We need a spindle motor for a CNC machine head. It bolts to the head by a flange and turns the spindle through a belt. Our customer builds about 3,000 machines a year and wants heavy cuts at low speed as well as light finishing at high speed. That means 16 kW continuous at 1,000 rpm, half as much torque again for a few seconds, and 7,000 rpm at the top with 5 kW still there. The drive gives three-phase 220 V and 100 A continuous, and it needs the absolute shaft angle for rigid tapping and oriented stops.

The head has a standard FF265 seat: 230 mm spigot, four M12 bolts on a 265 mm circle. The pulley takes a 42 k6 shaft end, 82 mm long, with a 12 mm key, and is drawn on by an M16 thread in the shaft. Belt pull is up to 3,500 N at the middle of that shaft end. The shaft lies horizontal. Keep the motor, without cables and their glands, within 770 mm long, 310 wide and 430 high, and under 160 kg. Cables arrive at the top: power through an M63 gland with M8 lugs, signals on an eight-pin M12 plug. There is 230 V single phase for auxiliaries, but no cooling water. The room reaches 40 °C and coolant splashes about, so IP54 please. Balance to G2.5.

Bearings should last 20,000 hours at around 1,000 rpm with full belt pull. Whatever moves the heat away must be replaceable with the motor still on the machine. The customer's fitters hang the motor from a hoist, so give them proper lifting points. We're a motor works with our own winding shop, ordinary lathes and three-axis mills. Assembly is by hand, with a hoist and an oven, so nothing that needs an automated line.

**Design reasoning**

**What the spindle asks for**

16 kW at 1,000 rpm is 153 N m. I rate the motor at 18 kW, or 172 N m, so that a hot room or a worn belt doesn't use up the last of it. I also design for 8,000 rpm and a belt pull of 4,000 N. The hard combination is full torque at low speed, where a motor cools itself worst, and a sevenfold speed range on a fixed 220 V.

**A rotor for both ends of the speed range**

A permanent-magnet rotor would be smaller. But wound for 178 V at 1,000 rpm, it could generate up to about 1,250 V at 7,000 rpm if the drive tripped. A cage induction rotor loses its field with the current, so I take that.

Four poles need 233 Hz plus slip at 7,000 rpm. Six would need 350 Hz, with more iron loss in 0.5 mm sheets. Two poles double the flux per pole, so the 18 mm yoke behind the slots becomes 36 mm. That adds about 26 kg and breaks the mass limit.

The rotor is 139 mm in diameter and 230 mm long, in a 140 mm bore. Rated torque gives an air-gap shear of 172 / (2π × 0.0695² × 0.230) = 25 kPa, reasonable with forced air. The stator has 36 slots and the rotor 26, which need no skew, so the bars stay straight.

The winding is in star, 15 conductors a slot in two paths, each conductor six 1.18 mm wires. At an estimated 83 A this is 41.5 / 6.56 = 6.3 A/mm². It takes about 178 V at 1,000 rpm; the rest of the 220 V is reserve for overload and higher speeds.

The cage is copper. Cast aluminium in the same slots has about 60% of the conductivity, and would turn an estimated 0.8 kW of cage loss into 1.3 kW inside a closed rotor space. The bars stand 16 mm out of the core and stir the inside air, which carries heat to the end shields.

**Cooling that ignores shaft speed**

I estimate 2.6 kW of losses, 510 m³/h of air and 410 Pa. That is 58 W of air power. A shaft fan sized for it at 1,000 rpm would take 343 times as much at 7,000 rpm, about 20 kW. So a bought 230 V fan runs separately.

The stator core is also the body. An 8 mm iron jacket round it would add about 10 kg and a joint that the heat must cross. Instead the sheets carry 2 mm fins at 7 mm pitch, covered by four steel channels. Air enters at the rear, so encoder and rear bearing get it coolest, then runs through the ducts and leaves over the front shield. It never enters the winding space.

**Belt pull, bearings and shaft**

The bearings stand 385 mm apart and the belt pulls 82.5 mm ahead of the front one. The front reaction is 4,000 × 467.5 / 385 = 4.9 kN, about 5 kN with the rotor's weight. A 6310, rated near 62 kN, gives (62/5)³ million turns, or about 32,000 hours at 1,000 rpm. Its mean diameter times 8,000 rpm is 640,000. Catalogues stop a standard shielded 6310 near 6,700 rpm, so its maker must clear cage and grease, or a high-speed bearing must replace it. It is clamped on both rings and locates the shaft. The rear 6209 slides in its housing against a wave spring as the shaft warms.

The shaft is 42CrMo4. Bending peaks near the front bearing's grinding groove, 49.4 mm in diameter, at about 27 MPa, or 81 with a notch factor of 3, against over 300 in fatigue. The belt bows the shaft by roughly 0.03 mm at mid-rotor, against a 0.5 mm gap. At 172 N m the key, less its chamfer, presses on the pulley with 8,190 / (58 × 2.5) = 56 MPa. The core is shrunk on with 0.07 mm of interference.

**Flange and coolant at the front**

Flange and front shield could be one casting. That would join a 26 mm plate to a barrel wall of 8 to 12 mm, and the shield would no longer be a compact piece to chuck. I split them at a 192 mm register, with 0.01 mm of play, and sink four M12 screws below the mounting face.

A rubbing seal on a 46 mm shaft would run at 19 m/s at 8,000 rpm. A steel slinger turning in a recess of the bearing cover, with 0.5 mm of radial gap, doesn't wear. What passes it runs down a gutter to a 4 mm drain at the bottom.

**Angle and cables**

A magnetic absolute encoder sits on the rear shaft end, in a well with its own cover. The terminal box stands on a shelf of the rear shield that passes through the cowl. The box holds three M8 studs, a strip for fan and thermistors, the M63 port and the M12 connector. Foam gaskets are squeezed from 3 to 2 mm against metal stops.

**Making 3,000 a year**

- Flange, shields and cover are sand-cast iron with 2.5 mm of machining stock. The shields have 1° draft.
- Core sheets are stamped, the rotor's from the stator's centres, then stacked and ground where they fit.
- Bars are sawn from drawn profile; the rings are turned from tube and silver-brazed on.
- Shaft, slinger and balance ring are turned; the fits on the shaft are ground.
- Box, lid and cowl are die-cast A380 with 4 mm walls and draft. Slides form the side ports and the cowl's slot.
- Panels, grille and plates are laser-cut, and the panels bent. Gaskets and lead bush are cut with steel-rule dies.
- Tie bolts are cold-headed.

Bearings, lock nut, spring, key, encoder, fan, thermistors, terminals, connector, glands and standard screws are bought.

**Order of assembly**

The stator is lined, wound, wedged, fitted with thermistors and impregnated. The caged core is shrunk on the shaft. Rear bearing, front shield with its bearing, lock nut, cover and slinger follow. The cover's screws enter from inside the shield, so this happens before the rotor goes into the stator. Then come the rear shield, with the leads drawn up, and four M10 tie bolts. At about 26 kN each their friction holds 0.12 × 104 kN × 0.11 m = 1.4 kN m, against 380 N m at pull-out. Flange, key, panels, encoder, box, cowl and fan finish it.

**Check against the brief**

- 16 kW continuous at 40 °C: to be tested. I estimate 132 °C at the coil ends at 18 kW; no heat run exists yet.
- Short overload, 230 N m: to be tested; estimated pull-out is 380 N m. The customer has to confirm that the drive gives the roughly 110 A this takes.
- 7,000 rpm with 5 kW: to be tested; I estimate 7 kW at 8,000 rpm, with the front bearing still to be cleared.
- 220 V, 100 A: to be tested; estimate 83 A at 18 kW.
- Absolute angle: met, by the encoder, if the drive reads its serial protocol, which is still to be asked.
- Flange seat, shaft end, key, M16 thread and cable connections: sizes met, three points open; the M63 port comes plugged, ready for a gland with holes for the power, fan and thermistor cables. The supply's earth wire has its own post with an M8 screw in the terminal box, because an M6 screw, as on the other earths, would sit 2.4 mm loose in the 8.4 mm hole of an M8 lug. The shaft's shoulder stands 12 mm ahead of the flange seat, so its tip is at 94 mm. The standard has them level, and a 300 mm flange where these corners reach 316. The customer has to agree to both, and to thermistors that bypass the M12 plug.
- Belt pull and 20,000 hours: met for bearing fatigue, 32,000 hours at 4,000 N; grease life to be tested.
- Size: met, 694 × 276 × 386 mm of 770 × 310 × 430. Mass: met, 143 kg of 160.
- IP54 and G2.5: to be tested. The end rings are the main balancing planes; slinger and rear ring trim.
- Cooling replaceable in place: met. The fan draws out with its grille after four screws and unplugs. It runs on the 230 V supply and needs no water.
- Lifting: not shown yet. There are threads for an M10 eye bolt at the front and for two M10 hoist rings in place of the cowl's side screws. The eye bolt carries 230 kg straight up, but the rings' hold through the cowl's 4 mm wall has to be worked out. The fitters bring the eye bolt, the rings and a spreader that keeps the slings off the terminal box.
- Hand assembly: met. Ordinary machines: met for turning and milling; ground fits, castings, stampings, laser-cut sheet, die-cut gaskets and tie bolts have to be bought in. For 3,000 a year, the hours per motor are still to be worked out.

I accept some weak spots. Constant 8,000 rpm at full belt pull would cut the front bearing's life to about 4,000 hours. Changing that bearing means drawing the rotor. The top duct panel comes off only after the terminal box, and the ducts need blowing out. Without power the shaft coasts, as there is no brake. That last one I don't accept as it stands, because a tool still turning can cut whoever opens the machine. The door is the customer's, so the motor's instructions must allow it to run only behind a door with a lock that opens once the spindle has stopped, not before, and stays shut in a power cut. The customer has to confirm before release that theirs has one.

design.py (build123d, millimetres) builds the pieces and their assembly, and ends with product, the parts list, where each made piece names the folder of its shop programs. Its other words: bodies: what moves as one, the first standing still; joins: how the copies of a body hold; joints: a tree, each at 0 in the pose drawn; flexible: thin and springy; order: each copy with the way it comes from, and how far; show: about six seconds of the product at work; stands: false if it is held, hung or bolted down; mounted: what a wall, door or bench holds; hosted: borne by the machine named in part_of; part_of: the larger machine; in_place: wound, tied or threaded where it sits; yearly: how many are made in a year; spec: the ratings, loads, sizes and flows of such a product; harnesses: wires and cables with their ends, holds and runs, cut to length; tolerances: datums, sizes and fits that matter, by piece. Part 1 of 2:

FILE: design.py
"""Flange-mounted cage induction spindle motor, 18 kW at 1000 rpm, with encoder and separate fan.

Pieces on the motor's axis are built along their own z, which points to the rear; their y points up.
"""
import math
from functools import cache

from build123d import *


VOLTS, AMPS, WATTS, TORQUE = 220, 83, 18000, 172  # it takes 178 V at 1000 rpm; the rest is reserve for overload and higher speeds
AXIS = 137  # height of the shaft
HALF = 125  # half the width of flange and stator
DRAFT = 1
SLOPE = math.tan(math.radians(DRAFT))
STOCK = 2.5  # machining stock on the iron castings
EDGE, FINE_EDGE = 0.5, 0.3  # chamfers on the cut edges that a hand meets
PITCH = {2.5: 0.45, 3: 0.5, 4: 0.7, 5: 0.8, 6: 1, 8: 1.25, 10: 1.5, 12: 1.75, 16: 2}

# Stations along the axis, from the flange's seat
TIP_Y, SHOULDER_Y, SLINGER_Y, COVER_Y, NUT_Y, NOSE_Y, BEARING_Y = -94, -12, -10, -4, 2, 12, 16
FLANGE_T, STATOR_Y, COWL_Y = 26, 113, 333
STATOR_END, REAR_BEARING_Y, WELL_Y, ENCODER_Y, SHAFT_END, SHIELD_END = 355, 405, 436, 440, 453, 469

# Flange FF265 to IEC 60072-1: four M12 bolts on a 265 circle
FLANGE_CORNER_D, MOUNT_CIRCLE, MOUNT_HOLE, NOSE_D = 316, 265, 14.5, 192
NOSE_PLAY = 0.01  # H6/j6 on the front shield: the screws draw it home
SPIGOT_D, FLANGE_BOLT_AT = 230, (110, 61)  # the standard's spigot, 230 j6 x 4, and a screw outside it on each side
BOLT_HOLE, BOLT_SINK_D, BOLT_SINK, JACK_AT = 13.5, 20, 13, (88, 114.5)

# Bearings 6310 and 6209 to ISO 15: bore, outside, width, inner ring's shoulder
FRONT_BEARING, REAR_BEARING = (50, 110, 27, 69.2), (45, 85, 19, 57.8)
SPRING_H, SPRING_PRESS = 4, 0.15

# Shaft end 42 k6 x 82 to ISO 775, end thread M16, keyway to DIN 6885
SHAFT_D, END_THREAD = 42, (16, 36, 42)
KEY_L, KEY_W, KEY_H, KEY_DEPTH = 70, 12, 8, 5
KEYWAY_W = KEY_W - 0.04  # P9, as the torque reverses
KEY_Y = (TIP_Y + SHOULDER_Y) / 2
SLINGER_BORE, COLLAR_D, CORE_BORE, REAR_COLLAR_D, ENCODER_BORE = 46, 62, 56, 53, 25
RELIEF_W, RELIEF_D, UNDERCUT, CENTRE, REAR_THREAD = 2.5, 47.6, 0.3, 1.6, (6, 15, 19)
SLINGER_D, SLINGER_DISH_D, TRIM_CIRCLE, TRIM_HOLES, TRIM_THREAD = 112, 98, 76, 18, (4, 6, 8)
PULLER_HOLES, PULLER_THREAD = 3, (5, 7, 8.5)  # among the balancing holes, to draw the slinger off

# Bearing cover
COVER_GAP, COVER_RELIEF_D, COVER_CIRCLE, COVER_THREAD = 0.3, 96, 160, (6, 11.5, 13)
O_RING, O_RING_REBATE = (185, 2.5), 1.75
DRAIN_D, DRAIN_R = 4, 70
GUTTER_W, GUTTER_DEPTH, GUTTER_R = 6, 3, 42  # leads from the bearing to the drain

# End shields
BARREL_R, ROOM_R, REGISTER_D, REGISTER, REGISTER_PLAY = 114, 105, 216, 6, 0.02
FINS, FIN_T, FIN_L, PAD_W, PAD_L, BOSS_R = (-42, -59, -76), 7, 38, 48, 54, 15
FRONT_WALL_Y, FRONT_HUB_R, FRONT_HUB_Y, SPOT_FACE = 39, 66, 49, 2
EYE_Y, EYE_SEAT, EYE_SEAT_D, EYE_THREAD = 50, 122.5, 26, (10, 19, 21.5)  # takes an M10 eye bolt to DIN 580
EYE_BOSS_W, EYE_BOSS_R, EYE_SEAT_WALL = 26, 94, 1.6
FLANGE_THREAD, TIE_AT, TIE_THREAD, TIE_HOLE, TIE_SINK_D, TIE_SEAT_Y = (12, 26, 31), (106, 60), (10, 21, 25), 11, 17, 366
REAR_WALL_Y, REAR_HUB_R, REAR_LEAD_IN, WELL_R, WELL_WALL, EAR_T = 425, 54, 2, 60, 15, 9
SHELF_W, SHELF_TOP, SHELF_T, STEM_W, RIB_W = 102, 137, 15, 56, 24
LEAD_HOLE, LEAD_HOLE_Y, LEAD_DEPTH, CABLE_HOLE, GLAND_AT = 40, 412, 40, 12, (-20, 450)
BUSH_D, BUSH_T, BUSH_GRIP, BUSH_SLIT = 44, 10, 0.6, 0.5
LEAD_D, LEAD_PITCH, LEAD_R, LEAD_Y, PTC_HOLE, PTC_HOLE_AT = 8.9, 12, 86, 415, 3, (-8, 401)
TIE_L, TIE_THREAD_L, FAN_CABLE = 270, 30, 5.7
BOX_SCREW_X, BOX_SCREW_YS = 39, (367, 457)
BOX_SCREWS = [(s * BOX_SCREW_X, y) for s in (-1, 1) for y in BOX_SCREW_YS]
WELL_SEAL_R, WELL_CIRCLE, WELL_THREAD = 65, 140, (4, 7.5, 9)

# Four-pole core and winding
BORE_D, AIR_GAP, YOKE_R, SLOTS, TOOTH, SLOT_TOP, SLOT_FOOT, SLOT_MOUTH, SLOT_R = 140, 0.5, 116, 36, 6.2, 71, 98, 3, 1.5
LINER_T, CUFF, WEDGE_W, WEDGE_T, COIL_IN, COIL_OUT, COIL_GAP, COIL_L = 0.3, 4, 5.5, 2, 73.5, 98.5, 5, 38
BARS, BAR_IN, BAR_OUT, BAR_W, BAR_PLAY, SLIT = 26, 43, 67, (2.8, 8.4), 0.1, 2.5  # 26 bars in 36 slots need no skew
BAR_END = 16  # the bars stand out of the core, and fan the rotor's heat to the shields
RING_IN, RING_OUT, RING_T, RING_LIP = 41, 69, 20, 4
RING_CIRCLE, RING_HOLES, RING_THREAD = 110, 12, (6, 10, 12)  # the rotor's two balancing planes
PTC_D, PTC_L, PTC_OUT, PTC_R, PTC_ANGLES = 4, 12, 1, 86, (0, 30, 60)  # one thermistor in each phase
CORE_Y, CORE_END = STATOR_Y + REGISTER, STATOR_END - REGISTER
CORE_L = CORE_END - CORE_Y
DUCT_FINS, DUCT_FIN_T = range(20, 84, 7), 2

# Duct panels
PANEL_T, PANEL_W, PANEL_DROP, TONGUE_W, TONGUE_L, PANEL_THREAD = 2, 174, 28, 146, 25, (6, 10, 12.5)
PANEL_SCREW_YS = (134, 271)
ARM = DUCT_FINS[-1] + DUCT_FIN_T / 2  # half the width of the stator under a panel
LABEL, LABEL_Y = (62, 40, 0.5), 196

# Cowl and fan
COWL_HALF, COWL_WALL, COWL_CORNER, COWL_REAR_CORNER, COWL_R = 128, 4, 106, 93, 126  # its mouth lies over the panels
COWL_BREAK_Y, COWL_STEP_Y, FOOT_Y, FOOT_TOP, COWL_END, COWL_SCREW_Y = 424, 455, 528, -56, 594, 368
COWL_TAPER = 1.5  # of barrel, hood and foot
HOOD_W, HOOD_Y = 124, 479  # round the shelf's end
SHELF_SLOT_DRAFT = 5  # along the slide that forms the slot for the shelf
COWL_THREAD, COWL_RIB_L = (10, 16, 18.5), 52  # the two at the sides also take M10 swivel hoist rings
FAN_D, FAN_L, FAN_CIRCLE, FAN_BORE, FAN_HUB, FAN_SOCKET_R = 200, 80, 190, 178, 110, 89
FAN_INLET = 20  # from the grille to the impeller, a finger's reach to ISO 13857
GRILLE_D, GRILLE_T, GRILLE_CIRCLE, GRILLE_SLOT, GRILLE_RINGS, SPOKES = 232, 3, 218, 8, range(30, 86, 11), 6

# Terminal box
BOX_W, BOX_L, BOX_H, BOX_Y, BOX_R, BOX_WALL, NOTCH, SKIRT, LUG_T, LID_T = 240, 278, 104, 369, 10, 4, 22, 29, 10, 4
GASKET_T, GASKET_GAP = 3, 2  # closed-cell nitrile foam, free and squeezed to metal stops
LID_STOP_D, BOX_STOP_D, PLATE_STOP_D = 9, 12, 8
SHELF_Z = AXIS + SHELF_TOP
BOX_Z = SHELF_Z + GASKET_GAP
LID_SCREWS = [(x * (BOX_W / 2 - 10), y * (BOX_L / 2 - 10)) for x in (-1, 1) for y in (-1, 0, 1)]
PORT_Z, PORT_Y, PORT_HOLE, PLUG_D = 54, 65, 63.5, 74  # takes an M63 x 1.5 gland to EN 62444 with holes for the motor's, the fan's and the thermistors' cables
PLATE_Y, PLATE_W, PLATE_T, PLATE_PAD, PLATE_SCREWS, PLATE_POCKET = -70, 64, 3, 12, 47, 57
PLATE_THREAD, SOCKET_HOLE, SOCKET_FLAT = (4, 10.5, 12), 16.2, 7  # an M12 panel connector to IEC 61076-2-101 lies behind the plate
WINDOW, WINDOW_Y = (58, 90), 416
POST_H, FLOOR_RIB, FLOOR_DRAFT, FLOOR_BOSS_D = 20, 3.5, 2, 13  # ribs carry the walls to the box's four screws
BOARD_AT, BOARD_H, BOARD_HOLES, STUD_PITCH, COLLAR_H = (-72, 0), 16, 112, 32, 4
STRIP_AT, STRIP_PITCH, STRIP_POLES = (-72, 97), 8, 5
EARTH_POSTS, FRAME_EARTH, EARTH_THREAD = [(5, 120), (14, -62)], (-16, 379), (6, 17, 19)  # earths for fan and frame
SUPPLY_EARTH, SUPPLY_THREAD = (80, 20), (8, 17, 19)  # for the M8 lug of the supply's earth wire
CLIP_POSTS = [(BOX_SCREW_X, 28), (BOX_SCREW_X, -22)]

# Encoder
ENCODER_D, ENCODER_T, ENCODER_GAP, READER, READER_SCREWS = 48, 10, 0.3, (35, 20), (28, 37)
READER_SOCKET = (8.2, 5.2, 4.5)  # for a DF11 plug
SENSOR_PLATE, SENSOR_SCREWS, SENSOR_THREAD = (70, 22), (58, 37), (4, 7.5, 9)
BALANCE_D, BALANCE_T, BALANCE_CIRCLE, BALANCE_HOLES, WELL_COVER_T = 46, 9, 36, 12, 2

UP = (Align.CENTER, Align.CENTER, Align.MIN)
DOWN = (Align.CENTER, Align.CENTER, Align.MAX)
CUT = Mode.SUBTRACT
FLIP = Rot(180, 0, 0)


def revolved(*points):
    """A solid of revolution about z, from (radius, z) corners; a third number rounds the corner."""
    section = Face(Wire.make_polygon([(r, 0, z) for r, z, *_ in points]))
    for r, z, radius in (p for p in points if len(p) == 3):
        section = section.fillet_2d(radius, [section.vertices().sort_by_distance((r, 0, z))[0]])
    return Solid.revolve(section, 360, Axis.Z)


def tapped(d, thread, drilled):
    """A blind tapped hole that goes down from z = 0."""
    core = round(d - PITCH[d], 1) / 2
    return revolved((0, 0), (d / 2, 0), (d / 2, -thread), (core, -thread), (core, -drilled), (0, -drilled - 0.6 * core))


def bolt_places(first, z=0):
    return [Rot(0, 0, 90 * k) * Pos(*first, z) for k in range(4)]


def facing(k, z, out=HALF):
    """A place on side k of a piece on the axis, with its z outward; side 1 is the top."""
    return Rot(0, 0, 90 * k) * Pos(out, 0, z) * Rot(0, 90, 0)


def stop(d):
    """A boss on z = 0 that passes through a gasket, so that the screw clamps metal."""
    return Solid.make_cone(d / 2, d / 2 - 0.2, GASKET_GAP)


def cowl_screw_places(station, out=0):
    """On the cowl's inside, for a piece whose z = 0 lies at that station."""
    seat = COWL_HALF - (COWL_SCREW_Y - COWL_Y) * SLOPE
    return [facing(k, COWL_SCREW_Y - station, seat) * Rot(0, -DRAFT, 0) * Pos(0, 0, out) for k in (0, 2, 3)]


def octagon(half, corner, radius):
    with BuildSketch() as outline:
        Rectangle(2 * half, 2 * half)
        chamfer(outline.vertices(), half - corner)
        fillet(outline.vertices(), radius)
    return outline.sketch


# ---------------------------------------------------------------- front end

def make_flange():
    with BuildPart() as flange:
        with BuildSketch():
            Rectangle(2 * HALF, 2 * HALF)
            Circle(FLANGE_CORNER_D / 2, mode=Mode.INTERSECT)
        extrude(amount=FLANGE_T)
        chamfer(flange.edges().filter_by(Plane.XY), EDGE)
        Cylinder(SPIGOT_D / 2, -COVER_Y, align=DOWN)
        chamfer(flange.edges().group_by(Axis.Z)[0], 1)
        Cylinder(NOSE_D / 2, 3 * FLANGE_T, mode=CUT)
        for end, size in ((0, EDGE), (-1, 1.5)):
            chamfer(flange.faces().sort_by(Axis.Z)[end].inner_wires()[0].edges(), size)
        with PolarLocations(MOUNT_CIRCLE / 2, 4, 45):
            Hole(MOUNT_HOLE / 2)
        with Locations(*bolt_places(FLANGE_BOLT_AT)):
            Hole(BOLT_HOLE / 2)
            Cylinder(BOLT_SINK_D / 2, BOLT_SINK, align=UP, mode=CUT)
        mouths = flange.edges().filter_by(GeomType.CIRCLE).filter_by(lambda e: e.radius <= BOLT_SINK_D / 2).group_by(Axis.Z)
        chamfer(mouths[0] + mouths[-1], FINE_EDGE)
        with Locations(JACK_AT, (-JACK_AT[0], -JACK_AT[1])):  # M8, to jack the motor off its seat
            Hole(4)
    return flange.part


def barrel_outline(boss_at):
    """The end shields' barrel with its four bolt bosses."""
    with BuildSketch() as outline:
        Circle(BARREL_R + 1)
        with Locations(*bolt_places(boss_at)):
            Circle(BOSS_R)
        fillet([v for v in outline.vertices() if abs(math.hypot(v.X, v.Y) - BARREL_R - 1) < 0.01 and v.X * v.Y], 4)
    return outline.sketch


def front_shield_casting():
    """As cast. z = 0 is the face that takes the flange."""
    nose, wall, hub, end = NOSE_Y - FLANGE_T, FRONT_WALL_Y - FLANGE_T, FRONT_HUB_Y - FLANGE_T, CORE_Y - FLANGE_T + STOCK
    with BuildPart() as shield:
        parting = Plane.XY.offset(-STOCK)
        with BuildSketch(parting):
            add(barrel_outline(FLANGE_BOLT_AT))
        extrude(amount=end + STOCK, taper=DRAFT)
        for places, width, length in ((FINS, FIN_T, FIN_L), ((0,), PAD_W, PAD_L)):
            with BuildSketch(parting):
                with PolarLocations(0, 4):
                    for across in places:
                        root = math.sqrt(ROOM_R ** 2 - (abs(across) + width / 2) ** 2)
                        with Locations((HALF, across)):
                            RectangleRounded(HALF - root, width, 2.5, align=(Align.MAX, Align.CENTER))
            extrude(amount=length + STOCK, taper=DRAFT)
            fillet(shield.edges(Select.NEW).filter_by_position(Axis.Z, 0, end), 2)
        nose_r = NOSE_D / 2 + STOCK
        add(revolved((0, -STOCK), (nose_r + 5, -STOCK), (nose_r + 0.5, -STOCK - 0.5, 3), (nose_r, nose - STOCK), (0, nose - STOCK)))
        bore = COVER_RELIEF_D / 2 - STOCK
        add(revolved((0, end), (ROOM_R, end), (ROOM_R - 2.5, wall, 6), (FRONT_HUB_R, wall, 4), (FRONT_HUB_R - 0.5, hub, 2),
                     (bore, hub), (bore - 1, -STOCK), (bore, nose - STOCK), (0, nose - STOCK)), mode=CUT)
        with BuildSketch(Plane.XY.offset(wall)):  # under the eye bolt's thread
            with Locations((0, EYE_BOSS_R)):
                RectangleRounded(EYE_BOSS_W, BARREL_R - EYE_BOSS_R - 3, 5, align=(Align.CENTER, Align.MIN))
        extrude(amount=EYE_Y + EYE_BOSS_W / 2 - FRONT_WALL_Y, taper=2 * DRAFT)
        fillet(shield.edges(Select.NEW), 2)
    return shield.part


EYE = facing(1, EYE_Y - FLANGE_T, EYE_SEAT)


def seat_outline(part, z):
    """Where a turned seat runs out into the cast outside."""
    return part.faces().filter_by(Plane.XY).filter_by_position(Axis.Z, z - 0.01, z + 0.01).sort_by(SortBy.AREA)[-1].outer_wire()


def make_front_shield():
    nose, seat, face = NOSE_Y - FLANGE_T, BEARING_Y + FRONT_BEARING[2] - FLANGE_T, STATOR_Y - FLANGE_T
    nose_r, register_r, housing_r, relief_r = (NOSE_D - NOSE_PLAY) / 2, (REGISTER_D - REGISTER_PLAY) / 2, FRONT_BEARING[1] / 2, COVER_RELIEF_D / 2
    with BuildPart() as shield:
        add(front_shield_casting())
        add(revolved((housing_r + 1, nose), (nose_r - 1, nose), (nose_r, nose + 1), (nose_r, 0), (2 * HALF, 0), (2 * HALF, face), (register_r, face),
                     (register_r, face + REGISTER - 1), (register_r - 0.5, face + REGISTER - 0.5), (relief_r, face + REGISTER - 0.5), (relief_r, seat),
                     (housing_r, seat), (housing_r, nose + 1)), mode=Mode.INTERSECT)
        chamfer([edge for z in (0, face) for edge in seat_outline(shield.part, z).edges()], FINE_EDGE)
        with Locations(*[p * Rot(180, 0, 0) for p in bolt_places(FLANGE_BOLT_AT)]):
            add(tapped(*FLANGE_THREAD), mode=CUT)
        with Locations(*bolt_places(TIE_AT, face)):
            add(tapped(*TIE_THREAD), mode=CUT)
        with Locations(EYE):
            Cylinder(EYE_SEAT_D / 2, HALF - EYE_SEAT, align=UP, mode=CUT)
            add(tapped(*EYE_THREAD), mode=CUT)
            for r, z in ((EYE_THREAD[0] / 2, -EDGE), (EYE_SEAT_D / 2, EYE_SEAT_WALL)):  # the mouths of thread and seat are chamfered
                with Locations((0, 0, z)):
                    Cone(r, r + 2 * EDGE, 2 * EDGE, align=UP, mode=CUT)
        with Locations((0, 0, FRONT_WALL_Y - FLANGE_T - SPOT_FACE)), PolarLocations(COVER_CIRCLE / 2, 4, 45):  # the cover's screws
            Cylinder(3.3, 2 * FLANGE_T, align=DOWN, mode=CUT)
            Cylinder(6, 2 * SPOT_FACE, align=UP, mode=CUT)
    return shield.part


def bearing_cover_profile():
    """Its spigot clamps the outer ring, its rebate holds an O-ring; its recess and bore form a labyrinth with slinger and nut."""
    rim, back, end, well = NOSE_D / 2 - 0.3, NOSE_Y - COVER_GAP - COVER_Y, BEARING_Y - COVER_Y, NUT_Y + 1 - COVER_Y
    spigot, relief, recess, bore = FRONT_BEARING[1] / 2 - 0.04, COVER_RELIEF_D / 2, SLINGER_D / 2 + 0.5, LOCK_NUT_OD / 2 + 1
    rebate = [(rim, back - O_RING_REBATE), (O_RING[0] / 2, back - O_RING_REBATE), (O_RING[0] / 2, back)]
    return [(bore, well), (recess, well), (recess, 0), (rim, 0), *rebate, (spigot, back), (spigot, end), (relief, end), (relief, end - 2), (bore, end - 2)]


def make_bearing_cover():
    back = NOSE_Y - COVER_GAP - COVER_Y
    with BuildPart() as cover:
        add(revolved(*bearing_cover_profile()))
        chamfer(cover.edges().group_by(Axis.Z)[0], EDGE)
        with Locations((0, 0, back)), PolarLocations(COVER_CIRCLE / 2, 4, 45):
            add(tapped(*COVER_THREAD), mode=CUT)
        with BuildSketch(Plane.XY.offset(back - GUTTER_DEPTH)):
            with Locations((0, -(GUTTER_R + DRAIN_R) / 2)):
                SlotCenterToCenter(DRAIN_R - GUTTER_R, GUTTER_W, rotation=90)
        extrude(amount=back, mode=CUT)
        with Locations((0, -DRAIN_R)):
            Hole(DRAIN_D / 2)
    return cover.part


def slinger_holes():
    """The places of the puller's threads and of those for balancing screws."""
    places = [Pos(0, 0, 1) * p * FLIP for p in PolarLocations(TRIM_CIRCLE / 2, TRIM_HOLES)]
    step = TRIM_HOLES // PULLER_HOLES
    return (places[::step], PULLER_THREAD), ([p for k, p in enumerate(places) if k % step], TRIM_THREAD)


def make_slinger():
    with BuildPart() as slinger:
        Cylinder(SLINGER_D / 2, NUT_Y - SLINGER_Y, align=UP)
        Cylinder(SLINGER_DISH_D / 2, 1, align=UP, mode=CUT)
        Hole(SLINGER_BORE / 2)
        rims = slinger.edges().filter_by(GeomType.CIRCLE).group_by(SortBy.RADIUS)
        chamfer(rims[0] + rims[-1], EDGE)
        for places, thread in slinger_holes():
            with Locations(*places):
                add(tapped(*thread), mode=CUT)
        mouths = slinger.edges().filter_by_position(Axis.Z, 1, 1).filter_by(lambda e: e.radius < PULLER_THREAD[0])
        chamfer(mouths + slinger.faces().sort_by(Axis.Z)[0].inner_wires()[0].edges(), FINE_EDGE)
    return slinger.part


# ---------------------------------------------------------------- rotor but for the shaft end

# Diameter, from, to, and how much a ground seat is over size
SHAFT_STEPS = [(SHAFT_D, TIP_Y, SHOULDER_Y, 0.01), (SLINGER_BORE, SHOULDER_Y, NUT_Y, 0.05), (FRONT_BEARING[0], NUT_Y, BEARING_Y - RELIEF_W, None),
               (RELIEF_D, BEARING_Y - RELIEF_W, BEARING_Y, None), (FRONT_BEARING[0], BEARING_Y, BEARING_Y + FRONT_BEARING[2], 0.01),
               (COLLAR_D, BEARING_Y + FRONT_BEARING[2], CORE_Y, None), (CORE_BORE, CORE_Y, CORE_END, 0.07), (REAR_COLLAR_D, CORE_END, REAR_BEARING_Y, None),
               (REAR_BEARING[0], REAR_BEARING_Y, ENCODER_Y, 0.01), (ENCODER_BORE, ENCODER_Y, SHAFT_END, -0.02)]
# Grooves for the grinding wheel at the shoulders: the seat's diameter, and where the groove starts
UNDERCUTS = [(FRONT_BEARING[0], BEARING_Y + FRONT_BEARING[2] - RELIEF_W), (CORE_BORE, CORE_Y), (REAR_BEARING[0], REAR_BEARING_Y), (ENCODER_BORE, ENCODER_Y)]
LEAD_INS = {TIP_Y: 1, SHOULDER_Y: 0.5, NUT_Y: 1, CORE_END: 1, ENCODER_Y: 1, SHAFT_END: 1}


def make_shaft():
    with BuildPart() as shaft:
        for d, start, end, over in SHAFT_STEPS:
            with Locations((0, 0, start)):
                Cylinder((d + (over or 0)) / 2, end - start, align=UP)
        for z, size in LEAD_INS.items():
            chamfer(shaft.edges().filter_by_position(Axis.Z, z, z).sort_by(SortBy.RADIUS)[-1], size)
        for d, z in UNDERCUTS:
            add(revolved((d / 2 - UNDERCUT, z), (d, z), (d, z + RELIEF_W), (d / 2 - UNDERCUT, z + RELIEF_W)), mode=CUT)
        for place, thread in ((Pos(0, 0, TIP_Y) * Rot(180, 0, 0), END_THREAD), (Pos(0, 0, SHAFT_END), REAR_THREAD)):
            mouth = thread[0] / 2 + CENTRE  # centre holes, 60 degrees
            with Locations(place):
                add(tapped(*thread), mode=CUT)
                Cone(0, mouth, mouth * math.sqrt(3), align=DOWN, mode=CUT)
        with BuildSketch(Plane.YZ.offset(SHAFT_D / 2 - KEY_DEPTH)):
            with Locations((0, KEY_Y)):
                SlotOverall(KEY_L, KEYWAY_W, rotation=90)
        extrude(amount=KEY_H, mode=CUT)
    return shaft.part


def bar_outline():
    with BuildSketch() as bar:
        Polygon((BAR_IN, -BAR_W[0] / 2), (BAR_OUT, -BAR_W[1] / 2), (BAR_OUT, BAR_W[1] / 2), (BAR_IN, BAR_W[0] / 2), align=None)
        fillet(bar.vertices().group_by(Axis.X)[-1], 3)
        fillet(bar.vertices().group_by(Axis.X)[0], 1)
    return bar.sketch


def make_rotor_core(stock=0):
    slot = offset(bar_outline(), BAR_PLAY)
    with BuildPart() as core:
        with BuildSketch():
            Circle(BORE_D / 2 - AIR_GAP + stock)
            Circle(CORE_BORE / 2 - stock, mode=CUT)
            with PolarLocations(0, BARS):
                add(slot, mode=CUT)
            with PolarLocations(RING_OUT, BARS):
                Rectangle(6, SLIT, mode=CUT)
        extrude(amount=CORE_L)
    return core.part


def make_rotor_bar():
    outline = bar_outline()
    with BuildPart() as bar:
        extrude(outline, CORE_L + 2 * BAR_END)
    return bar.part


def make_end_ring():
    """Its lip holds the bars' ends against their centrifugal force."""
    with BuildPart() as ring:
        Cylinder(RING_OUT, RING_T, align=UP)
        Hole(RING_IN)
        Cylinder(BAR_OUT + BAR_PLAY, RING_LIP, align=UP, mode=CUT)
        chamfer(ring.edges().group_by(Axis.Z)[-1].sort_by(SortBy.RADIUS)[-1], 1)
        with Locations((0, 0, RING_T)), PolarLocations(RING_CIRCLE / 2, RING_HOLES):  # for balancing screws
            add(tapped(*RING_THREAD), mode=CUT)
    return ring.part


def make_balance_ring():
    with BuildPart() as ring:
        Cylinder(BALANCE_D / 2, BALANCE_T, align=UP)
        chamfer(ring.edges().filter_by(GeomType.CIRCLE), 0.5)
        Cylinder(ENCODER_BORE / 2, SHAFT_END - ENCODER_Y - ENCODER_T + 0.5, align=UP, mode=CUT)
        Hole(3.3)
        with PolarLocations(BALANCE_CIRCLE / 2, BALANCE_HOLES):  # M4, for balancing screws
            Hole(2)
    return ring.part


# ---------------------------------------------------------------- stator, its inside

SLOT_ANGLE = 180 / SLOTS


def slot_half(r):
    """Half a slot's width at radius r, between teeth with parallel sides."""
    return r * math.tan(math.radians(SLOT_ANGLE)) - TOOTH / 2 / math.cos(math.radians(SLOT_ANGLE))


def slot_outline(top, inset=0):
    foot, side = SLOT_FOOT - inset, inset / math.cos(math.radians(SLOT_ANGLE))
    with BuildSketch() as slot:
        Polygon((top, side - slot_half(top)), (foot, side - slot_half(foot)), (foot, slot_half(foot) - side), (top, slot_half(top) - side), align=None)
        fillet(slot.vertices().group_by(Axis.X)[-1], SLOT_R - inset)
    return slot.sketch


def stator_stack(stock=0, end_stock=0):
    length, slot = STATOR_END - STATOR_Y, slot_outline(SLOT_TOP)
    fins = [(0, RIB_W), (TIE_AT[1] - 1.5, 23), *[(s * u, DUCT_FIN_T) for u in DUCT_FINS for s in (-1, 1)]]
    with BuildPart() as stack:
        with BuildSketch(Plane.XY.offset(-end_stock)):
            Circle(YOKE_R)
            with PolarLocations(0, 4):
                for across, width in fins:
                    with Locations((HALF, across)):
                        RectangleRounded(HALF - 76, width, 0.8, align=(Align.MAX, Align.CENTER))
            with Locations(*bolt_places(TIE_AT)):
                Circle(TIE_HOLE / 2, mode=CUT)
            Circle(BORE_D / 2 - stock, mode=CUT)
            with PolarLocations(0, SLOTS):
                add(slot, mode=CUT)
                with Locations((BORE_D / 2, 0)):
                    Rectangle(4, SLOT_MOUTH, mode=CUT)
        extrude(amount=length + 2 * end_stock)
        with Locations((0, 0, 0), (0, 0, length)):  # the end packets centre the shields
            Cylinder(REGISTER_D / 2 - stock, 2 * REGISTER, mode=CUT)
    return stack.part


PANEL_SCREWS = [facing(k, y - STATOR_Y) for k in range(4) for y in PANEL_SCREW_YS]


def make_stator_core():
    stack = stator_stack()
    with BuildPart() as core:
        add(stack)
        with Locations(*PANEL_SCREWS):
            add(tapped(*PANEL_THREAD), mode=CUT)
    return core.part


def make_slot_liner():
    outside, inside = slot_outline(SLOT_TOP + 0.1), slot_outline(SLOT_TOP, LINER_T)
    with BuildPart() as liner:
        with BuildSketch():
            add(outside)
            add(inside, mode=CUT)
        extrude(amount=CORE_L + 2 * CUFF)
    return liner.part


def make_slot_wedge():
    with BuildPart() as wedge:
        Box(WEDGE_T, WEDGE_W, CORE_L + 2 * CUFF, align=(Align.MIN, Align.CENTER, Align.MIN))
    return wedge.part


def ptc_places(z=0):
    return [Rot(0, 0, angle) * Pos(PTC_R, 0, z) for angle in PTC_ANGLES]


def make_winding():
    # Paper between the phases and the lacing of the ends are drawn as part of it
    side = slot_outline(SLOT_TOP + WEDGE_T, LINER_T)
    with BuildPart() as winding:
        with Locations((0, 0, -COIL_GAP - COIL_L), (0, 0, CORE_L + COIL_GAP)):
            Cylinder(COIL_OUT, COIL_L, align=UP)
        Cylinder(COIL_IN, 4 * CORE_L, mode=CUT)
        rims = winding.edges().filter_by(GeomType.CIRCLE).group_by(Axis.Z)
        fillet(rims[0] + rims[-1], 8)
        with BuildSketch(Plane.XY.offset(-COIL_GAP)):
            with PolarLocations(0, SLOTS):
                add(side)
        extrude(amount=CORE_L + 2 * COIL_GAP)
        with Locations(*ptc_places(CORE_L + COIL_GAP + COIL_L)):
            Cylinder(PTC_D / 2 + 0.05, PTC_L - PTC_OUT, align=DOWN, mode=CUT)
    return winding.part


def make_side_panel():
    """A channel over the stator's fins, with a tongue over the front shield. z = 0 lies on the fins, y = 0 at the stator's front."""
    length = STATOR_END - STATOR_Y - 0.5
    with BuildPart() as panel:
        with BuildSketch(Plane.XZ) as section:
            for wall, mode in ((PANEL_T, Mode.ADD), (0, CUT)):
                with Locations((0, wall)):
                    RectangleRounded(PANEL_W - 2 * (PANEL_T - wall), 3 * PANEL_DROP, PANEL_T + wall, align=(Align.CENTER, Align.MAX), mode=mode)
            with Locations((0, PANEL_T)):
                Rectangle(2 * PANEL_W, PANEL_DROP, align=(Align.CENTER, Align.MAX), mode=Mode.INTERSECT)
        extrude(amount=-length)
        with BuildSketch() as tongue:
            Rectangle(TONGUE_W, TONGUE_L, align=(Align.CENTER, Align.MAX))
            fillet(tongue.vertices().group_by(Axis.Y)[0], 3)
        extrude(amount=PANEL_T)
        with Locations(*[(0, y - STATOR_Y) for y in PANEL_SCREW_YS]):
            Hole(3.3)
    return panel.part


def make_rating_plate():
    with BuildPart() as plate:
        with BuildSketch():
            RectangleRounded(*LABEL[:2], 3)
        extrude(amount=LABEL[2])
    return plate.part


# ---------------------------------------------------------------- rear end

def rear_room():
    """The cored room for the coil ends, round the bearing's hub."""
    start, wall, hub = -REGISTER - STOCK, REAR_WALL_Y - STATOR_END, REAR_BEARING_Y - REAR_LEAD_IN - STATOR_END
    bore, floor = REAR_BEARING[1] / 2 - STOCK, hub + REAR_LEAD_IN + REAR_BEARING[2] + SPRING_H - STOCK - 1
    return revolved((0, start), (ROOM_R, start), (ROOM_R - 2.5, wall, 6), (REAR_HUB_R, wall, 4), (REAR_HUB_R - 0.5, hub, 2),
                    (bore, hub), (bore - 0.7, floor, 3), (0, floor))


def rear_shield_casting():
    """As cast. z = 0 is the face on the stator. Air passes between barrel, ears and shelf."""
    start, wall, back, end = -REGISTER - STOCK, REAR_WALL_Y - STATOR_END, WELL_Y + 1 - STATOR_END, SHIELD_END - STATOR_END + STOCK
    outline, ears, parting = barrel_outline(TIE_AT), octagon(COWL_HALF - 1.5, COWL_CORNER - 3, 4), Plane.XY.offset(start)
    with BuildPart() as shield:
        with BuildSketch(parting):
            add(outline)
        extrude(amount=back - start, taper=DRAFT)
        with BuildSketch(parting):  # the ears shut the cowl's corners
            add(ears)
            for turn in (0, 90):
                Rectangle(3 * HALF, 2 * ARM - 2 * DUCT_FIN_T, rotation=turn, mode=CUT)
        extrude(amount=EAR_T - start, taper=DRAFT)
        with BuildSketch(parting):
            with Locations(Rot(0, 0, 45)), PolarLocations(BARREL_R + 4, 4):
                RectangleRounded(30, 18, 3)
        extrude(amount=EAR_T - start, taper=DRAFT)
        top = SHELF_TOP + STOCK + (end - start) * SLOPE
        for turn, inner, outer, width, z in (*[(a, 100, COWL_HALF + STOCK, RIB_W, COWL_RIB_L) for a in (0, 180, 270)],
                                             (90, 96, HALF + 8, STEM_W, back + 3), (90, WELL_R, HALF + 8, RIB_W, end), (90, SHELF_TOP - SHELF_T, top, SHELF_W, end)):
            with BuildSketch(parting):
                with Locations(Rot(0, 0, turn) * Pos(outer, 0)):
                    RectangleRounded(outer - inner, width, 3, align=(Align.MAX, Align.CENTER))
            extrude(amount=z - start, taper=DRAFT)
            if inner > WELL_R:
                fillet(shield.edges(Select.NEW).filter_by_position(Axis.Z, 0, end - 1), 2)
        add(revolved((0, back), (WELL_R + WELL_WALL + 5, back), (WELL_R + WELL_WALL, back + 0.5, 3), (WELL_R + WELL_WALL - 0.6, end), (0, end)))
        add(revolved((0, end), (WELL_R - STOCK + 1, end), (WELL_R - STOCK, back - 1 + STOCK, 3), (0, back - 1 + STOCK)), mode=CUT)
        add(rear_room(), mode=CUT)
    return shield.part


def on_shelf(x, y):
    """A place on the rear shield's shelf, from the product's x and y."""
    return Pos(-x, SHELF_TOP, y - STATOR_END) * Rot(-90, 0, 0)


def make_rear_shield():
    hub, floor, end = REAR_BEARING_Y - STATOR_END, WELL_Y - STATOR_END, SHIELD_END - STATOR_END
    seat, register_r, housing_r, gap_r = hub + REAR_BEARING[2] + SPRING_H, (REGISTER_D - REGISTER_PLAY) / 2, REAR_BEARING[1] / 2 + 0.01, REAR_BEARING[0] / 2 + 0.5
    with BuildPart() as shield:
        add(rear_shield_casting())
        add(revolved((housing_r, hub), (housing_r + REAR_LEAD_IN, hub - REAR_LEAD_IN), (housing_r + REAR_LEAD_IN, 0.5 - REGISTER),
                     (register_r - 0.5, 0.5 - REGISTER), (register_r, 1 - REGISTER), (register_r, 0), (2 * HALF, 0), (2 * HALF, end),
                     (WELL_R, end), (WELL_R, floor), (gap_r, floor), (gap_r, seat), (housing_r, seat)), mode=Mode.INTERSECT)
        split(bisect_by=Plane.ZX.offset(SHELF_TOP), keep=Keep.BOTTOM)
        with Locations(*bolt_places(TIE_AT, TIE_SEAT_Y - STATOR_END)):
            Cylinder(TIE_HOLE / 2, end, align=DOWN, mode=CUT)
            Cylinder(TIE_SINK_D / 2, end, align=UP, mode=CUT)
        with Locations((0, 0, end)), PolarLocations(WELL_CIRCLE / 2, 4, 45):
            add(tapped(*WELL_THREAD), mode=CUT)
        with Locations(*[(s * SENSOR_SCREWS[0] / 2, SENSOR_SCREWS[1], floor) for s in (-1, 1)]):
            add(tapped(*SENSOR_THREAD), mode=CUT)
        add(revolved((0, end), (WELL_SEAL_R, end), (WELL_SEAL_R, end - GASKET_GAP), (0, end - GASKET_GAP)), mode=CUT)
        with Locations(*cowl_screw_places(STATOR_END)):  # the ribs are milled to the cowl's taper
            Box(2 * COWL_RIB_L, 2 * RIB_W, 2 * STOCK, align=UP, mode=CUT)
            add(tapped(*COWL_THREAD), mode=CUT)
        with Locations(on_shelf(*FRAME_EARTH)):
            add(tapped(*EARTH_THREAD), mode=CUT)
        for places, d, depth in (([(0, LEAD_HOLE_Y)], LEAD_HOLE, LEAD_DEPTH), ([(0, LEAD_HOLE_Y)], BUSH_D, BUSH_T),
                                 ([(0, ENCODER_Y + ENCODER_T / 2)], CABLE_HOLE, SHELF_TOP - WELL_R + 2),
                                 ([GLAND_AT], 12, SHELF_T + 2), (BOX_SCREWS, 6, SHELF_T + 2)):
            with Locations(*[on_shelf(*at) for at in places]):
                Cylinder(d / 2, depth, align=DOWN, mode=CUT)
    return shield.part


def make_lead_bush():
    """Grips the leads clear of the iron and of the thermistors' wires; slit, so that it comes off over the lugs."""
    holes = [((k * LEAD_PITCH, LEAD_Y), LEAD_D, 90 - 90 * k) for k in (-1, 0, 1)] + [(PTC_HOLE_AT, PTC_HOLE, -90)]
    with BuildPart() as bush:
        with BuildSketch():
            Circle((BUSH_D + BUSH_GRIP) / 2)
            for (x, y), d, way in holes:
                with Locations(Pos(x, y - LEAD_HOLE_Y) * Rot(0, 0, way)):
                    Circle(d / 2, mode=CUT)
                    Rectangle(BUSH_D, BUSH_SLIT, align=(Align.MIN, Align.CENTER), mode=CUT)
        extrude(amount=BUSH_T)
    return bush.part


def make_tie_bolt():
    """M10 with a socket head, its shank at the thread's pitch diameter."""
    with BuildPart() as bolt:
        add(make_screw(10, TIE_L))
        add(revolved((4.5, 0), (6, 0), (6, TIE_THREAD_L - TIE_L), (4.5, TIE_THREAD_L - TIE_L)), mode=CUT)
    return bolt.part


def make_sensor_plate():
    with BuildPart() as plate:
        with BuildSketch():
            RectangleRounded(*SENSOR_PLATE, 6)
            with GridLocations(SENSOR_SCREWS[0], 0, 2, 1):  # slots, to set the gap
                SlotCenterToCenter(3, 4.5, rotation=90, mode=CUT)
            with GridLocations(READER_SCREWS[0], 0, 2, 1):
                Circle(1.5, mode=CUT)
        extrude(amount=ENCODER_Y - WELL_Y)
    return plate.part


def make_encoder_cover():
    with BuildPart() as cover:
        Cylinder(WELL_R + WELL_WALL, WELL_COVER_T, align=UP)
        with PolarLocations(WELL_CIRCLE / 2, 4, 45):
            Hole(2.25)
    return cover.part


def make_encoder_gasket():
    with BuildPart() as gasket:
        Cylinder(WELL_SEAL_R - 0.5, GASKET_T, align=UP)
        Hole(WELL_R)
    return gasket.part


def cowl_body(wall=0):
    """The cowl's outside, or with a wall its inside: a square shroud, a round barrel, a hood and a foot."""
    half, bend, step, hood, foot, end = COWL_HALF + COWL_WALL - wall, *[y - COWL_Y - wall for y in (COWL_BREAK_Y + wall, COWL_STEP_Y, HOOD_Y, FOOT_Y, COWL_END)]
    outlines = [octagon(half - z * SLOPE, corner - 0.41 * wall - z * SLOPE * 0.41, 8 - wall)
                for z, corner in ((0, COWL_CORNER), (bend, COWL_CORNER), (step, COWL_REAR_CORNER))]
    with BuildPart() as body:
        for z, outline in zip((0, bend, step), outlines):
            with BuildSketch(Plane.XY.offset(z)):
                add(outline)
        loft(ruled=True)
        with BuildSketch(Plane.XY.offset(step)):
            RectangleRounded(HOOD_W - 2 * wall, half - step * SLOPE, 6 - wall, align=(Align.CENTER, Align.MIN))
        extrude(amount=hood - step, taper=COWL_TAPER)
        fillet(body.faces().sort_by(Axis.Z)[-1].edges(), 5 - wall)
        with BuildSketch(Plane.XY.offset(step)) as sole:
            add(outlines[-1])
            split(bisect_by=Plane.XZ.offset(wall - FOOT_TOP))
            fillet(sole.vertices().group_by(Axis.Y)[-1], 6 - wall)
        extrude(amount=foot - step, taper=COWL_TAPER)
        fillet(body.faces().sort_by(Axis.Z)[-1].edges(), 5 - wall)
        with Locations((0, 0, step)):
            Cone(COWL_R - wall, COWL_R - wall - (end - step) * math.tan(math.radians(COWL_TAPER)), end - step, align=UP)
        fillet(body.faces().sort_by(Axis.Z)[-1].edges(), 6 - wall)
    return body.part


def cowl_slot(height=2 * COWL_WALL):
    """The slot for the shield's shelf, which widens outward."""
    with BuildPart() as slot:
        with BuildSketch(Plane.ZX.offset(HALF)):
            Trapezoid(SHELF_W + 3, SHIELD_END - COWL_Y + 1, 90 - DRAFT, rotation=-90, align=(Align.CENTER, Align.MIN))
        extrude(amount=height, taper=-SHELF_SLOT_DRAFT)
    return slot.part


def cowl_casting():
    end, outside, inside, slot = COWL_END - COWL_Y, cowl_body(), cowl_body(COWL_WALL), cowl_slot()
    with BuildPart() as cowl:
        add(outside)
        add([inside, slot], mode=CUT)
        with Locations((0, 0, end)):  # the fan's opening
            Cone(FAN_D / 2 + 2.5, FAN_D / 2 + 2, COWL_WALL, align=DOWN, mode=CUT)
        with Locations((0, 0, end - COWL_WALL)), PolarLocations(GRILLE_CIRCLE / 2, 4, 45):  # bosses
            Cone(4.5, 5, 5, align=DOWN)
    return cowl.part


def make_cowl():
    with BuildPart() as cowl:
        add(cowl_casting())
        with Locations(*cowl_screw_places(COWL_Y)):
            Cylinder(5.5, 3 * COWL_WALL, mode=CUT)
        with Locations((0, 0, COWL_END - COWL_Y)), PolarLocations(GRILLE_CIRCLE / 2, 4, 45):
            Cylinder(2.5, 12, align=DOWN, mode=CUT)
    return cowl.part


def make_grille():
    with BuildPart() as grille:
        with BuildSketch():
            Circle(GRILLE_D / 2)
            for r in GRILLE_RINGS:
                spoke = math.degrees((GRILLE_SLOT + 6) / 2 / r)
                arc = Edge.make_circle(r, start_angle=spoke, end_angle=360 / SPOKES - spoke)
                with PolarLocations(0, SPOKES):
                    SlotArc(arc, GRILLE_SLOT, mode=CUT)
            with PolarLocations(GRILLE_CIRCLE / 2, 4, 45):
                Circle(2.75, mode=CUT)
            with PolarLocations(FAN_CIRCLE / 2, 4):
                Circle(2.75, mode=CUT)
        extrude(amount=GRILLE_T)
    return grille.part


# ---------------------------------------------------------------- terminal box

def box_outline(inset=0):
    """The wall at the rim, which steps in round the lid's six screws."""
    with BuildSketch() as outline:
        Rectangle(BOX_W - 2 * inset, BOX_L - 2 * inset)
        with GridLocations(BOX_W, BOX_L, 2, 2):
            Rectangle(2 * (NOTCH + inset), 2 * (NOTCH + inset), mode=CUT)
        with GridLocations(BOX_W, 0, 2, 1):
            Rectangle(2 * (NOTCH - 4 + inset), NOTCH - 6 + 2 * inset, mode=CUT)
        fillet(outline.vertices(), 4)
    return outline.sketch


def on_wall(y, out=0):
    """A place on the box's right wall, square to it."""
    return Pos(BOX_W / 2 - (BOX_H - PORT_Z) * SLOPE, y, PORT_Z) * Rot(0, 90 + DRAFT, 0) * Pos(0, 0, out)


# Posts on the floor: place and thread
BOARD_POSTS = [(BOARD_AT[0], BOARD_AT[1] + s * BOARD_HOLES / 2) for s in (-1, 1)]
STRIP_POSTS = [(STRIP_AT[0], STRIP_AT[1] + s * (STRIP_POLES - 2) * STRIP_PITCH / 2) for s in (-1, 1)]
POSTS = [(STRIP_POSTS, (2.5, 7, 8.5)), (CLIP_POSTS, (4, 10.5, 12)), (BOARD_POSTS, (5, 13.5, 15)), (EARTH_POSTS, EARTH_THREAD), ([SUPPLY_EARTH], SUPPLY_THREAD)]
FLOOR_BOSSES = [(x, y - BOX_Y) for x, y in BOX_SCREWS]


def plate_screw_places(out):
    return [on_wall(PLATE_Y, PLATE_PAD + out) * p for p in GridLocations(PLATE_SCREWS, PLATE_SCREWS, 2, 2)]


def box_room():
    outline, level, cross = box_outline(BOX_WALL), BOX_WALL + POST_H, BOX_SCREW_YS[0] - BOX_Y
    with BuildPart() as room:
        with BuildSketch(Plane.XY.offset(BOX_H)):
            add(outline)
        extrude(amount=level - BOX_H, taper=DRAFT)
        section = Pos(0, 0, -level) * room.faces().sort_by(Axis.Z)[0]
        with BuildSketch(Plane.XY.offset(level)) as bays:  # between the ribs
            add(section)
            with GridLocations(2 * BOX_SCREW_X, 0, 2, 1):
                Rectangle(FLOOR_RIB, BOX_L, mode=CUT)
            with Locations((0, cross)):
                Rectangle(BOX_W, FLOOR_RIB, mode=CUT)
            for places, r in [(FLOOR_BOSSES, FLOOR_BOSS_D / 2), *[(places, thread[0] + 0.3) for places, thread in POSTS]]:
                with Locations(*places):
                    Circle(r, mode=CUT)
            fillet([v for v in bays.vertices() if min(abs(abs(v.X) - BOX_SCREW_X), abs(v.Y - cross)) < FLOOR_RIB], 2.5)
        extrude(amount=-POST_H, taper=FLOOR_DRAFT)
        fillet(room.edges().filter_by_position(Axis.Z, 0, BOX_WALL + 0.1), 1.2)
        for places, (d, thread, _) in POSTS[1:]:  # cored for the tap drill
            with Locations(*[(*at, level) for at in places]):
                Cone(0.3 * d, 0.38 * d, thread, align=DOWN)
        with Locations(*[(*at, level) for at in FLOOR_BOSSES]):
            Cone(2.1, 3, level + GASKET_GAP, align=DOWN)
        with BuildSketch(Plane.XY.offset(BOX_WALL)):
            with Locations((0, WINDOW_Y - BOX_Y)):
                RectangleRounded(*WINDOW, 8)
        extrude(amount=-BOX_WALL, taper=5)
    return room.part


def pocket_outline():
    """The hollow of the connector's pad, between its four screws."""
    with BuildSketch() as outline:
        Rectangle(PLATE_POCKET, PLATE_POCKET)
        with GridLocations(PLATE_POCKET, PLATE_POCKET, 2, 2):
            Rectangle(*[PLATE_POCKET - PLATE_SCREWS + PLATE_STOP_D + 1] * 2, mode=CUT)
        fillet(outline.vertices(), 3)
    return outline.sketch


def box_ports():
    pocket = pocket_outline()
    with BuildPart() as ports:
        with Locations(on_wall(PORT_Y, -BOX_WALL)):
            Cone(PORT_HOLE / 2, PORT_HOLE / 2 + 0.5, 10, align=UP)
        with BuildSketch(Plane(on_wall(PLATE_Y, PLATE_PAD))):
            add(pocket)
        extrude(amount=-PLATE_PAD, taper=3)
        with BuildSketch(Plane(on_wall(PLATE_Y))):  # its flat keeps the connector from turning
            Circle(SOCKET_HOLE / 2 + 0.2)
            split(bisect_by=Plane.YZ.offset(SOCKET_FLAT + 0.3), keep=Keep.BOTTOM)
        extrude(amount=-BOX_WALL, taper=3)
        with Locations(*plate_screw_places(GASKET_GAP)):  # cored for the tap drill
            Cone(1.1, 1.6, PLATE_THREAD[1], align=DOWN)
    return ports.part


def box_casting():
    outline, room, ports = box_outline(), box_room(), box_ports()
    with BuildPart() as box:
        with BuildSketch(Plane.XY.offset(BOX_H)):  # the skirt round the screws
            RectangleRounded(BOX_W, BOX_L, BOX_R)
        extrude(amount=-SKIRT, taper=DRAFT)
        with BuildSketch(Plane.XY.offset(BOX_H - SKIRT)):
            RectangleRounded(BOX_W - 5.5, BOX_L - 5.5, BOX_R - 2.75)
        extrude(amount=SKIRT - LUG_T, taper=2 * DRAFT, mode=CUT)
        with BuildSketch(Plane.XY.offset(BOX_H)):
            add(outline)
        extrude(amount=-BOX_H, taper=DRAFT)
        fillet(box.faces().sort_by(Axis.Z)[0].edges(), 2)
        with BuildSketch(Plane(on_wall(PLATE_Y))):
            RectangleRounded(PLATE_W + 1, PLATE_W + 1, 6)
        extrude(amount=PLATE_PAD, taper=2)
        with Locations(*plate_screw_places(0)):
            add(stop(PLATE_STOP_D))
        with Locations(*[Pos(*at) * FLIP for at in FLOOR_BOSSES]):
            add(stop(BOX_STOP_D))
        for places, (d, _, drilled) in POSTS[1:]:  # the posts' feet are cored from below
            with Locations(*places):
                Cone(0.7 * d, 0.6 * d, POST_H - drilled, align=UP, mode=CUT)
        add([room, ports], mode=CUT)
    return box.part


def make_terminal_box():
    with BuildPart() as box:
        add(box_casting())
        with Locations(*[(*at, BOX_H) for at in LID_SCREWS]):
            Cylinder(2.5, LUG_T + 1, align=DOWN, mode=CUT)
        with Locations(*FLOOR_BOSSES):
            Cylinder(3.3, 3 * POST_H, mode=CUT)
        for places, thread in POSTS:
            with Locations(*[(*at, BOX_WALL + POST_H) for at in places]):
                add(tapped(*thread), mode=CUT)
        with Locations(*plate_screw_places(GASKET_GAP)):
            add(tapped(*PLATE_THREAD), mode=CUT)
    return box.part


def lid_casting():
    with BuildPart() as lid:
        with BuildSketch():
            RectangleRounded(BOX_W, BOX_L, BOX_R)
        extrude(amount=LID_T, taper=3)
        fillet(lid.faces().sort_by(Axis.Z)[-1].edges(), 1.5)
        for size in ((BOX_W - 60, 4), (4, BOX_L - 30)):  # ribs
            with BuildSketch():
                RectangleRounded(*size, 1.5)
            extrude(amount=-5, taper=5)
        fillet(lid.faces().filter_by(Plane.XY).sort_by(SortBy.AREA)[-2:].sort_by(Axis.Z)[0].inner_wires()[0].edges(), 1)
        with Locations(*[Pos(*at) * FLIP for at in LID_SCREWS]):
            add(stop(LID_STOP_D))
    return lid.part


def make_lid():
    with BuildPart() as lid:
        add(lid_casting())
        with Locations(*[(*at, LID_T) for at in LID_SCREWS]):
            CounterSinkHole(2.75, 5.6, counter_sink_angle=90)
    return lid.part


def make_lid_gasket():
    inside = box_outline(BOX_WALL + 2)
    with BuildPart() as gasket:
        with BuildSketch():
            RectangleRounded(BOX_W - 1, BOX_L - 1, BOX_R)
            add(inside, mode=CUT)
            with Locations(*LID_SCREWS):
                Circle(LID_STOP_D / 2 + 0.5, mode=CUT)
        extrude(amount=GASKET_T)
    return gasket.part


def make_box_gasket():
    with BuildPart() as gasket:
        with BuildSketch():
            with Locations((0, (STATOR_END + SHIELD_END) / 2 - BOX_Y)):
                RectangleRounded(SHELF_W - 4, SHIELD_END - STATOR_END, 5)
            with Locations((0, WINDOW_Y - BOX_Y)):
                RectangleRounded(*WINDOW, 8, mode=CUT)
            with Locations(*FLOOR_BOSSES):
                Circle(BOX_STOP_D / 2 + 0.5, mode=CUT)
        extrude(amount=GASKET_T)
    return gasket.part


def plate_outline(hole):
    with BuildSketch() as outline:
        RectangleRounded(PLATE_W, PLATE_W, 6)
        with GridLocations(PLATE_SCREWS, PLATE_SCREWS, 2, 2):
            Circle(hole / 2, mode=CUT)
    return outline.sketch


def make_connector_plate():
    """Covers the signal connector until its cable is plugged in."""
    with BuildPart() as plate:
        extrude(plate_outline(4.5), PLATE_T)
    return plate.part


def make_plate_gasket():
    with BuildPart() as gasket:
        extrude(plate_outline(PLATE_STOP_D + 1), GASKET_T)
        Hole(PLATE_POCKET / 2 - BOX_WALL)
    return gasket.part

# ---------------------------------------------------------------- bought parts

@cache
def make_screw(d, length, head="cap"):
    """ISO 4762 cap, ISO 7380 button or ISO 10642 countersunk screw."""
    across, high, key = {"cap": {2.5: (4.5, 2.5, 2), 3: (5.5, 3, 2.5), 4: (7, 4, 3), 5: (8.5, 5, 4), 6: (10, 6, 5), 8: (13, 8, 6), 10: (16, 10, 8), 12: (18, 12, 10)},
                         "button": {4: (7.6, 2.2, 2.5), 5: (9.5, 2.75, 3), 6: (10.5, 3.3, 4), 10: (17.5, 5.5, 6)}, "countersunk": {5: (11.2, 0, 3)}}[head][d]
    with BuildPart() as screw:
        if head == "countersunk":
            Cone(0, across / 2, across / 2, align=DOWN)
        else:
            Cylinder(across / 2, high, align=UP)
            fillet(screw.edges().group_by(Axis.Z)[-1], high * (0.8 if head == "button" else 0.1))
        Cylinder(d / 2, length, align=DOWN)
        with BuildSketch(Plane.XY.offset(high)):
            RegularPolygon(key / 2, 6, major_radius=False)
        extrude(amount=-0.45 * d, mode=CUT)
    return screw.part


def make_ring(bore, outside, width):
    with BuildPart() as ring:
        Cylinder(outside / 2, width, align=UP)
        Hole(bore / 2)
    return ring.part


def make_inner_ring(bore, outside, width, shoulder):
    with BuildPart() as ring:
        add(make_ring(bore, shoulder, width))
        with Locations((0, 0, width / 2)):
            Torus((bore + outside) / 4, 0.16 * (outside - bore) + 0.05, mode=CUT)
    return ring.part


def make_outer_ring(bore, outside, width, shoulder):
    """Clearance C3, high-speed polyurea grease. The balls and the non-contact shields are drawn as one with this ring"""
    with BuildPart() as ring:
        add(make_ring(shoulder + 0.1, outside, width))
        with Locations((0, 0, width / 2)):
            Torus((bore + outside) / 4, 0.16 * (outside - bore))
        with Locations((0, 0, 0), (0, 0, width)):
            Cylinder(0.42 * outside, 0.6, mode=CUT)
    return ring.part


def make_nut(d, across, high):
    with BuildPart() as nut:
        with BuildSketch():
            RegularPolygon(across / 2, 6, major_radius=False)
            Circle(d / 2, mode=CUT)
        extrude(amount=high)
    return nut.part


# Lock nut of the front bearing
LOCK_NUT_D = 50  # thread
LOCK_NUT_OD = 70  # outside diameter
LOCK_NUT_FACE = 64  # diameter of the pressing face
LOCK_NUT_B = 14  # width
LOCK_NUT_SLOT = 6  # slot width
LOCK_NUT_DEEP = 2.5  # slot depth
LOCK_NUT_GRUB = 6  # locking screws' thread


def make_lock_nut_nut():
    with BuildPart() as nut:
        Cylinder(LOCK_NUT_OD / 2, LOCK_NUT_B, align=(Align.CENTER, Align.CENTER, Align.MIN))
        chamfer(nut.edges().group_by(Axis.Z)[0], (LOCK_NUT_OD - LOCK_NUT_FACE) / 2)
        Cylinder(LOCK_NUT_D / 2, 3 * LOCK_NUT_B, mode=Mode.SUBTRACT)
        with PolarLocations(LOCK_NUT_OD / 2, 3, 60):
            Box(2 * LOCK_NUT_DEEP, LOCK_NUT_SLOT, 3 * LOCK_NUT_B, mode=Mode.SUBTRACT)
        with Locations(*[Rot(0, 0, 120 * k) * Pos(LOCK_NUT_OD / 2, 0, 0.58 * LOCK_NUT_B) * Rot(0, 90, 0) for k in range(3)]):
            Cylinder(LOCK_NUT_GRUB / 2, 2, mode=Mode.SUBTRACT)  # locking screws, a little sunk
            Cylinder(LOCK_NUT_GRUB / 4, 4, mode=Mode.SUBTRACT)
    return nut.part


def make_wave_spring():
    """Preloads both bearings through the rear outer ring."""
    thick, turns = 0.8, [math.radians(10 * k) for k in range(36)]
    wave = (SPRING_H + 2 * SPRING_PRESS - thick) / 2
    rims = [Edge.make_spline([(r * math.cos(a), r * math.sin(a), wave + wave * math.cos(3 * a)) for a in turns], periodic=True)
            for r in (REAR_BEARING[1] / 2 - 6.5, REAR_BEARING[1] / 2 - 0.25)]
    with BuildPart() as spring:
        extrude(Face.make_surface_from_curves(*rims), amount=thick, dir=(0, 0, 1))
    return spring.part


def make_o_ring():
    with BuildPart() as ring:
        Torus(sum(O_RING) / 2, O_RING[1] / 2)
    return ring.part


def make_key():
    with BuildPart() as key:
        with BuildSketch():
            SlotOverall(KEY_L, KEY_W)
        extrude(amount=KEY_H)
        chamfer(key.edges().filter_by(Plane.XY), 0.5)
    return key.part
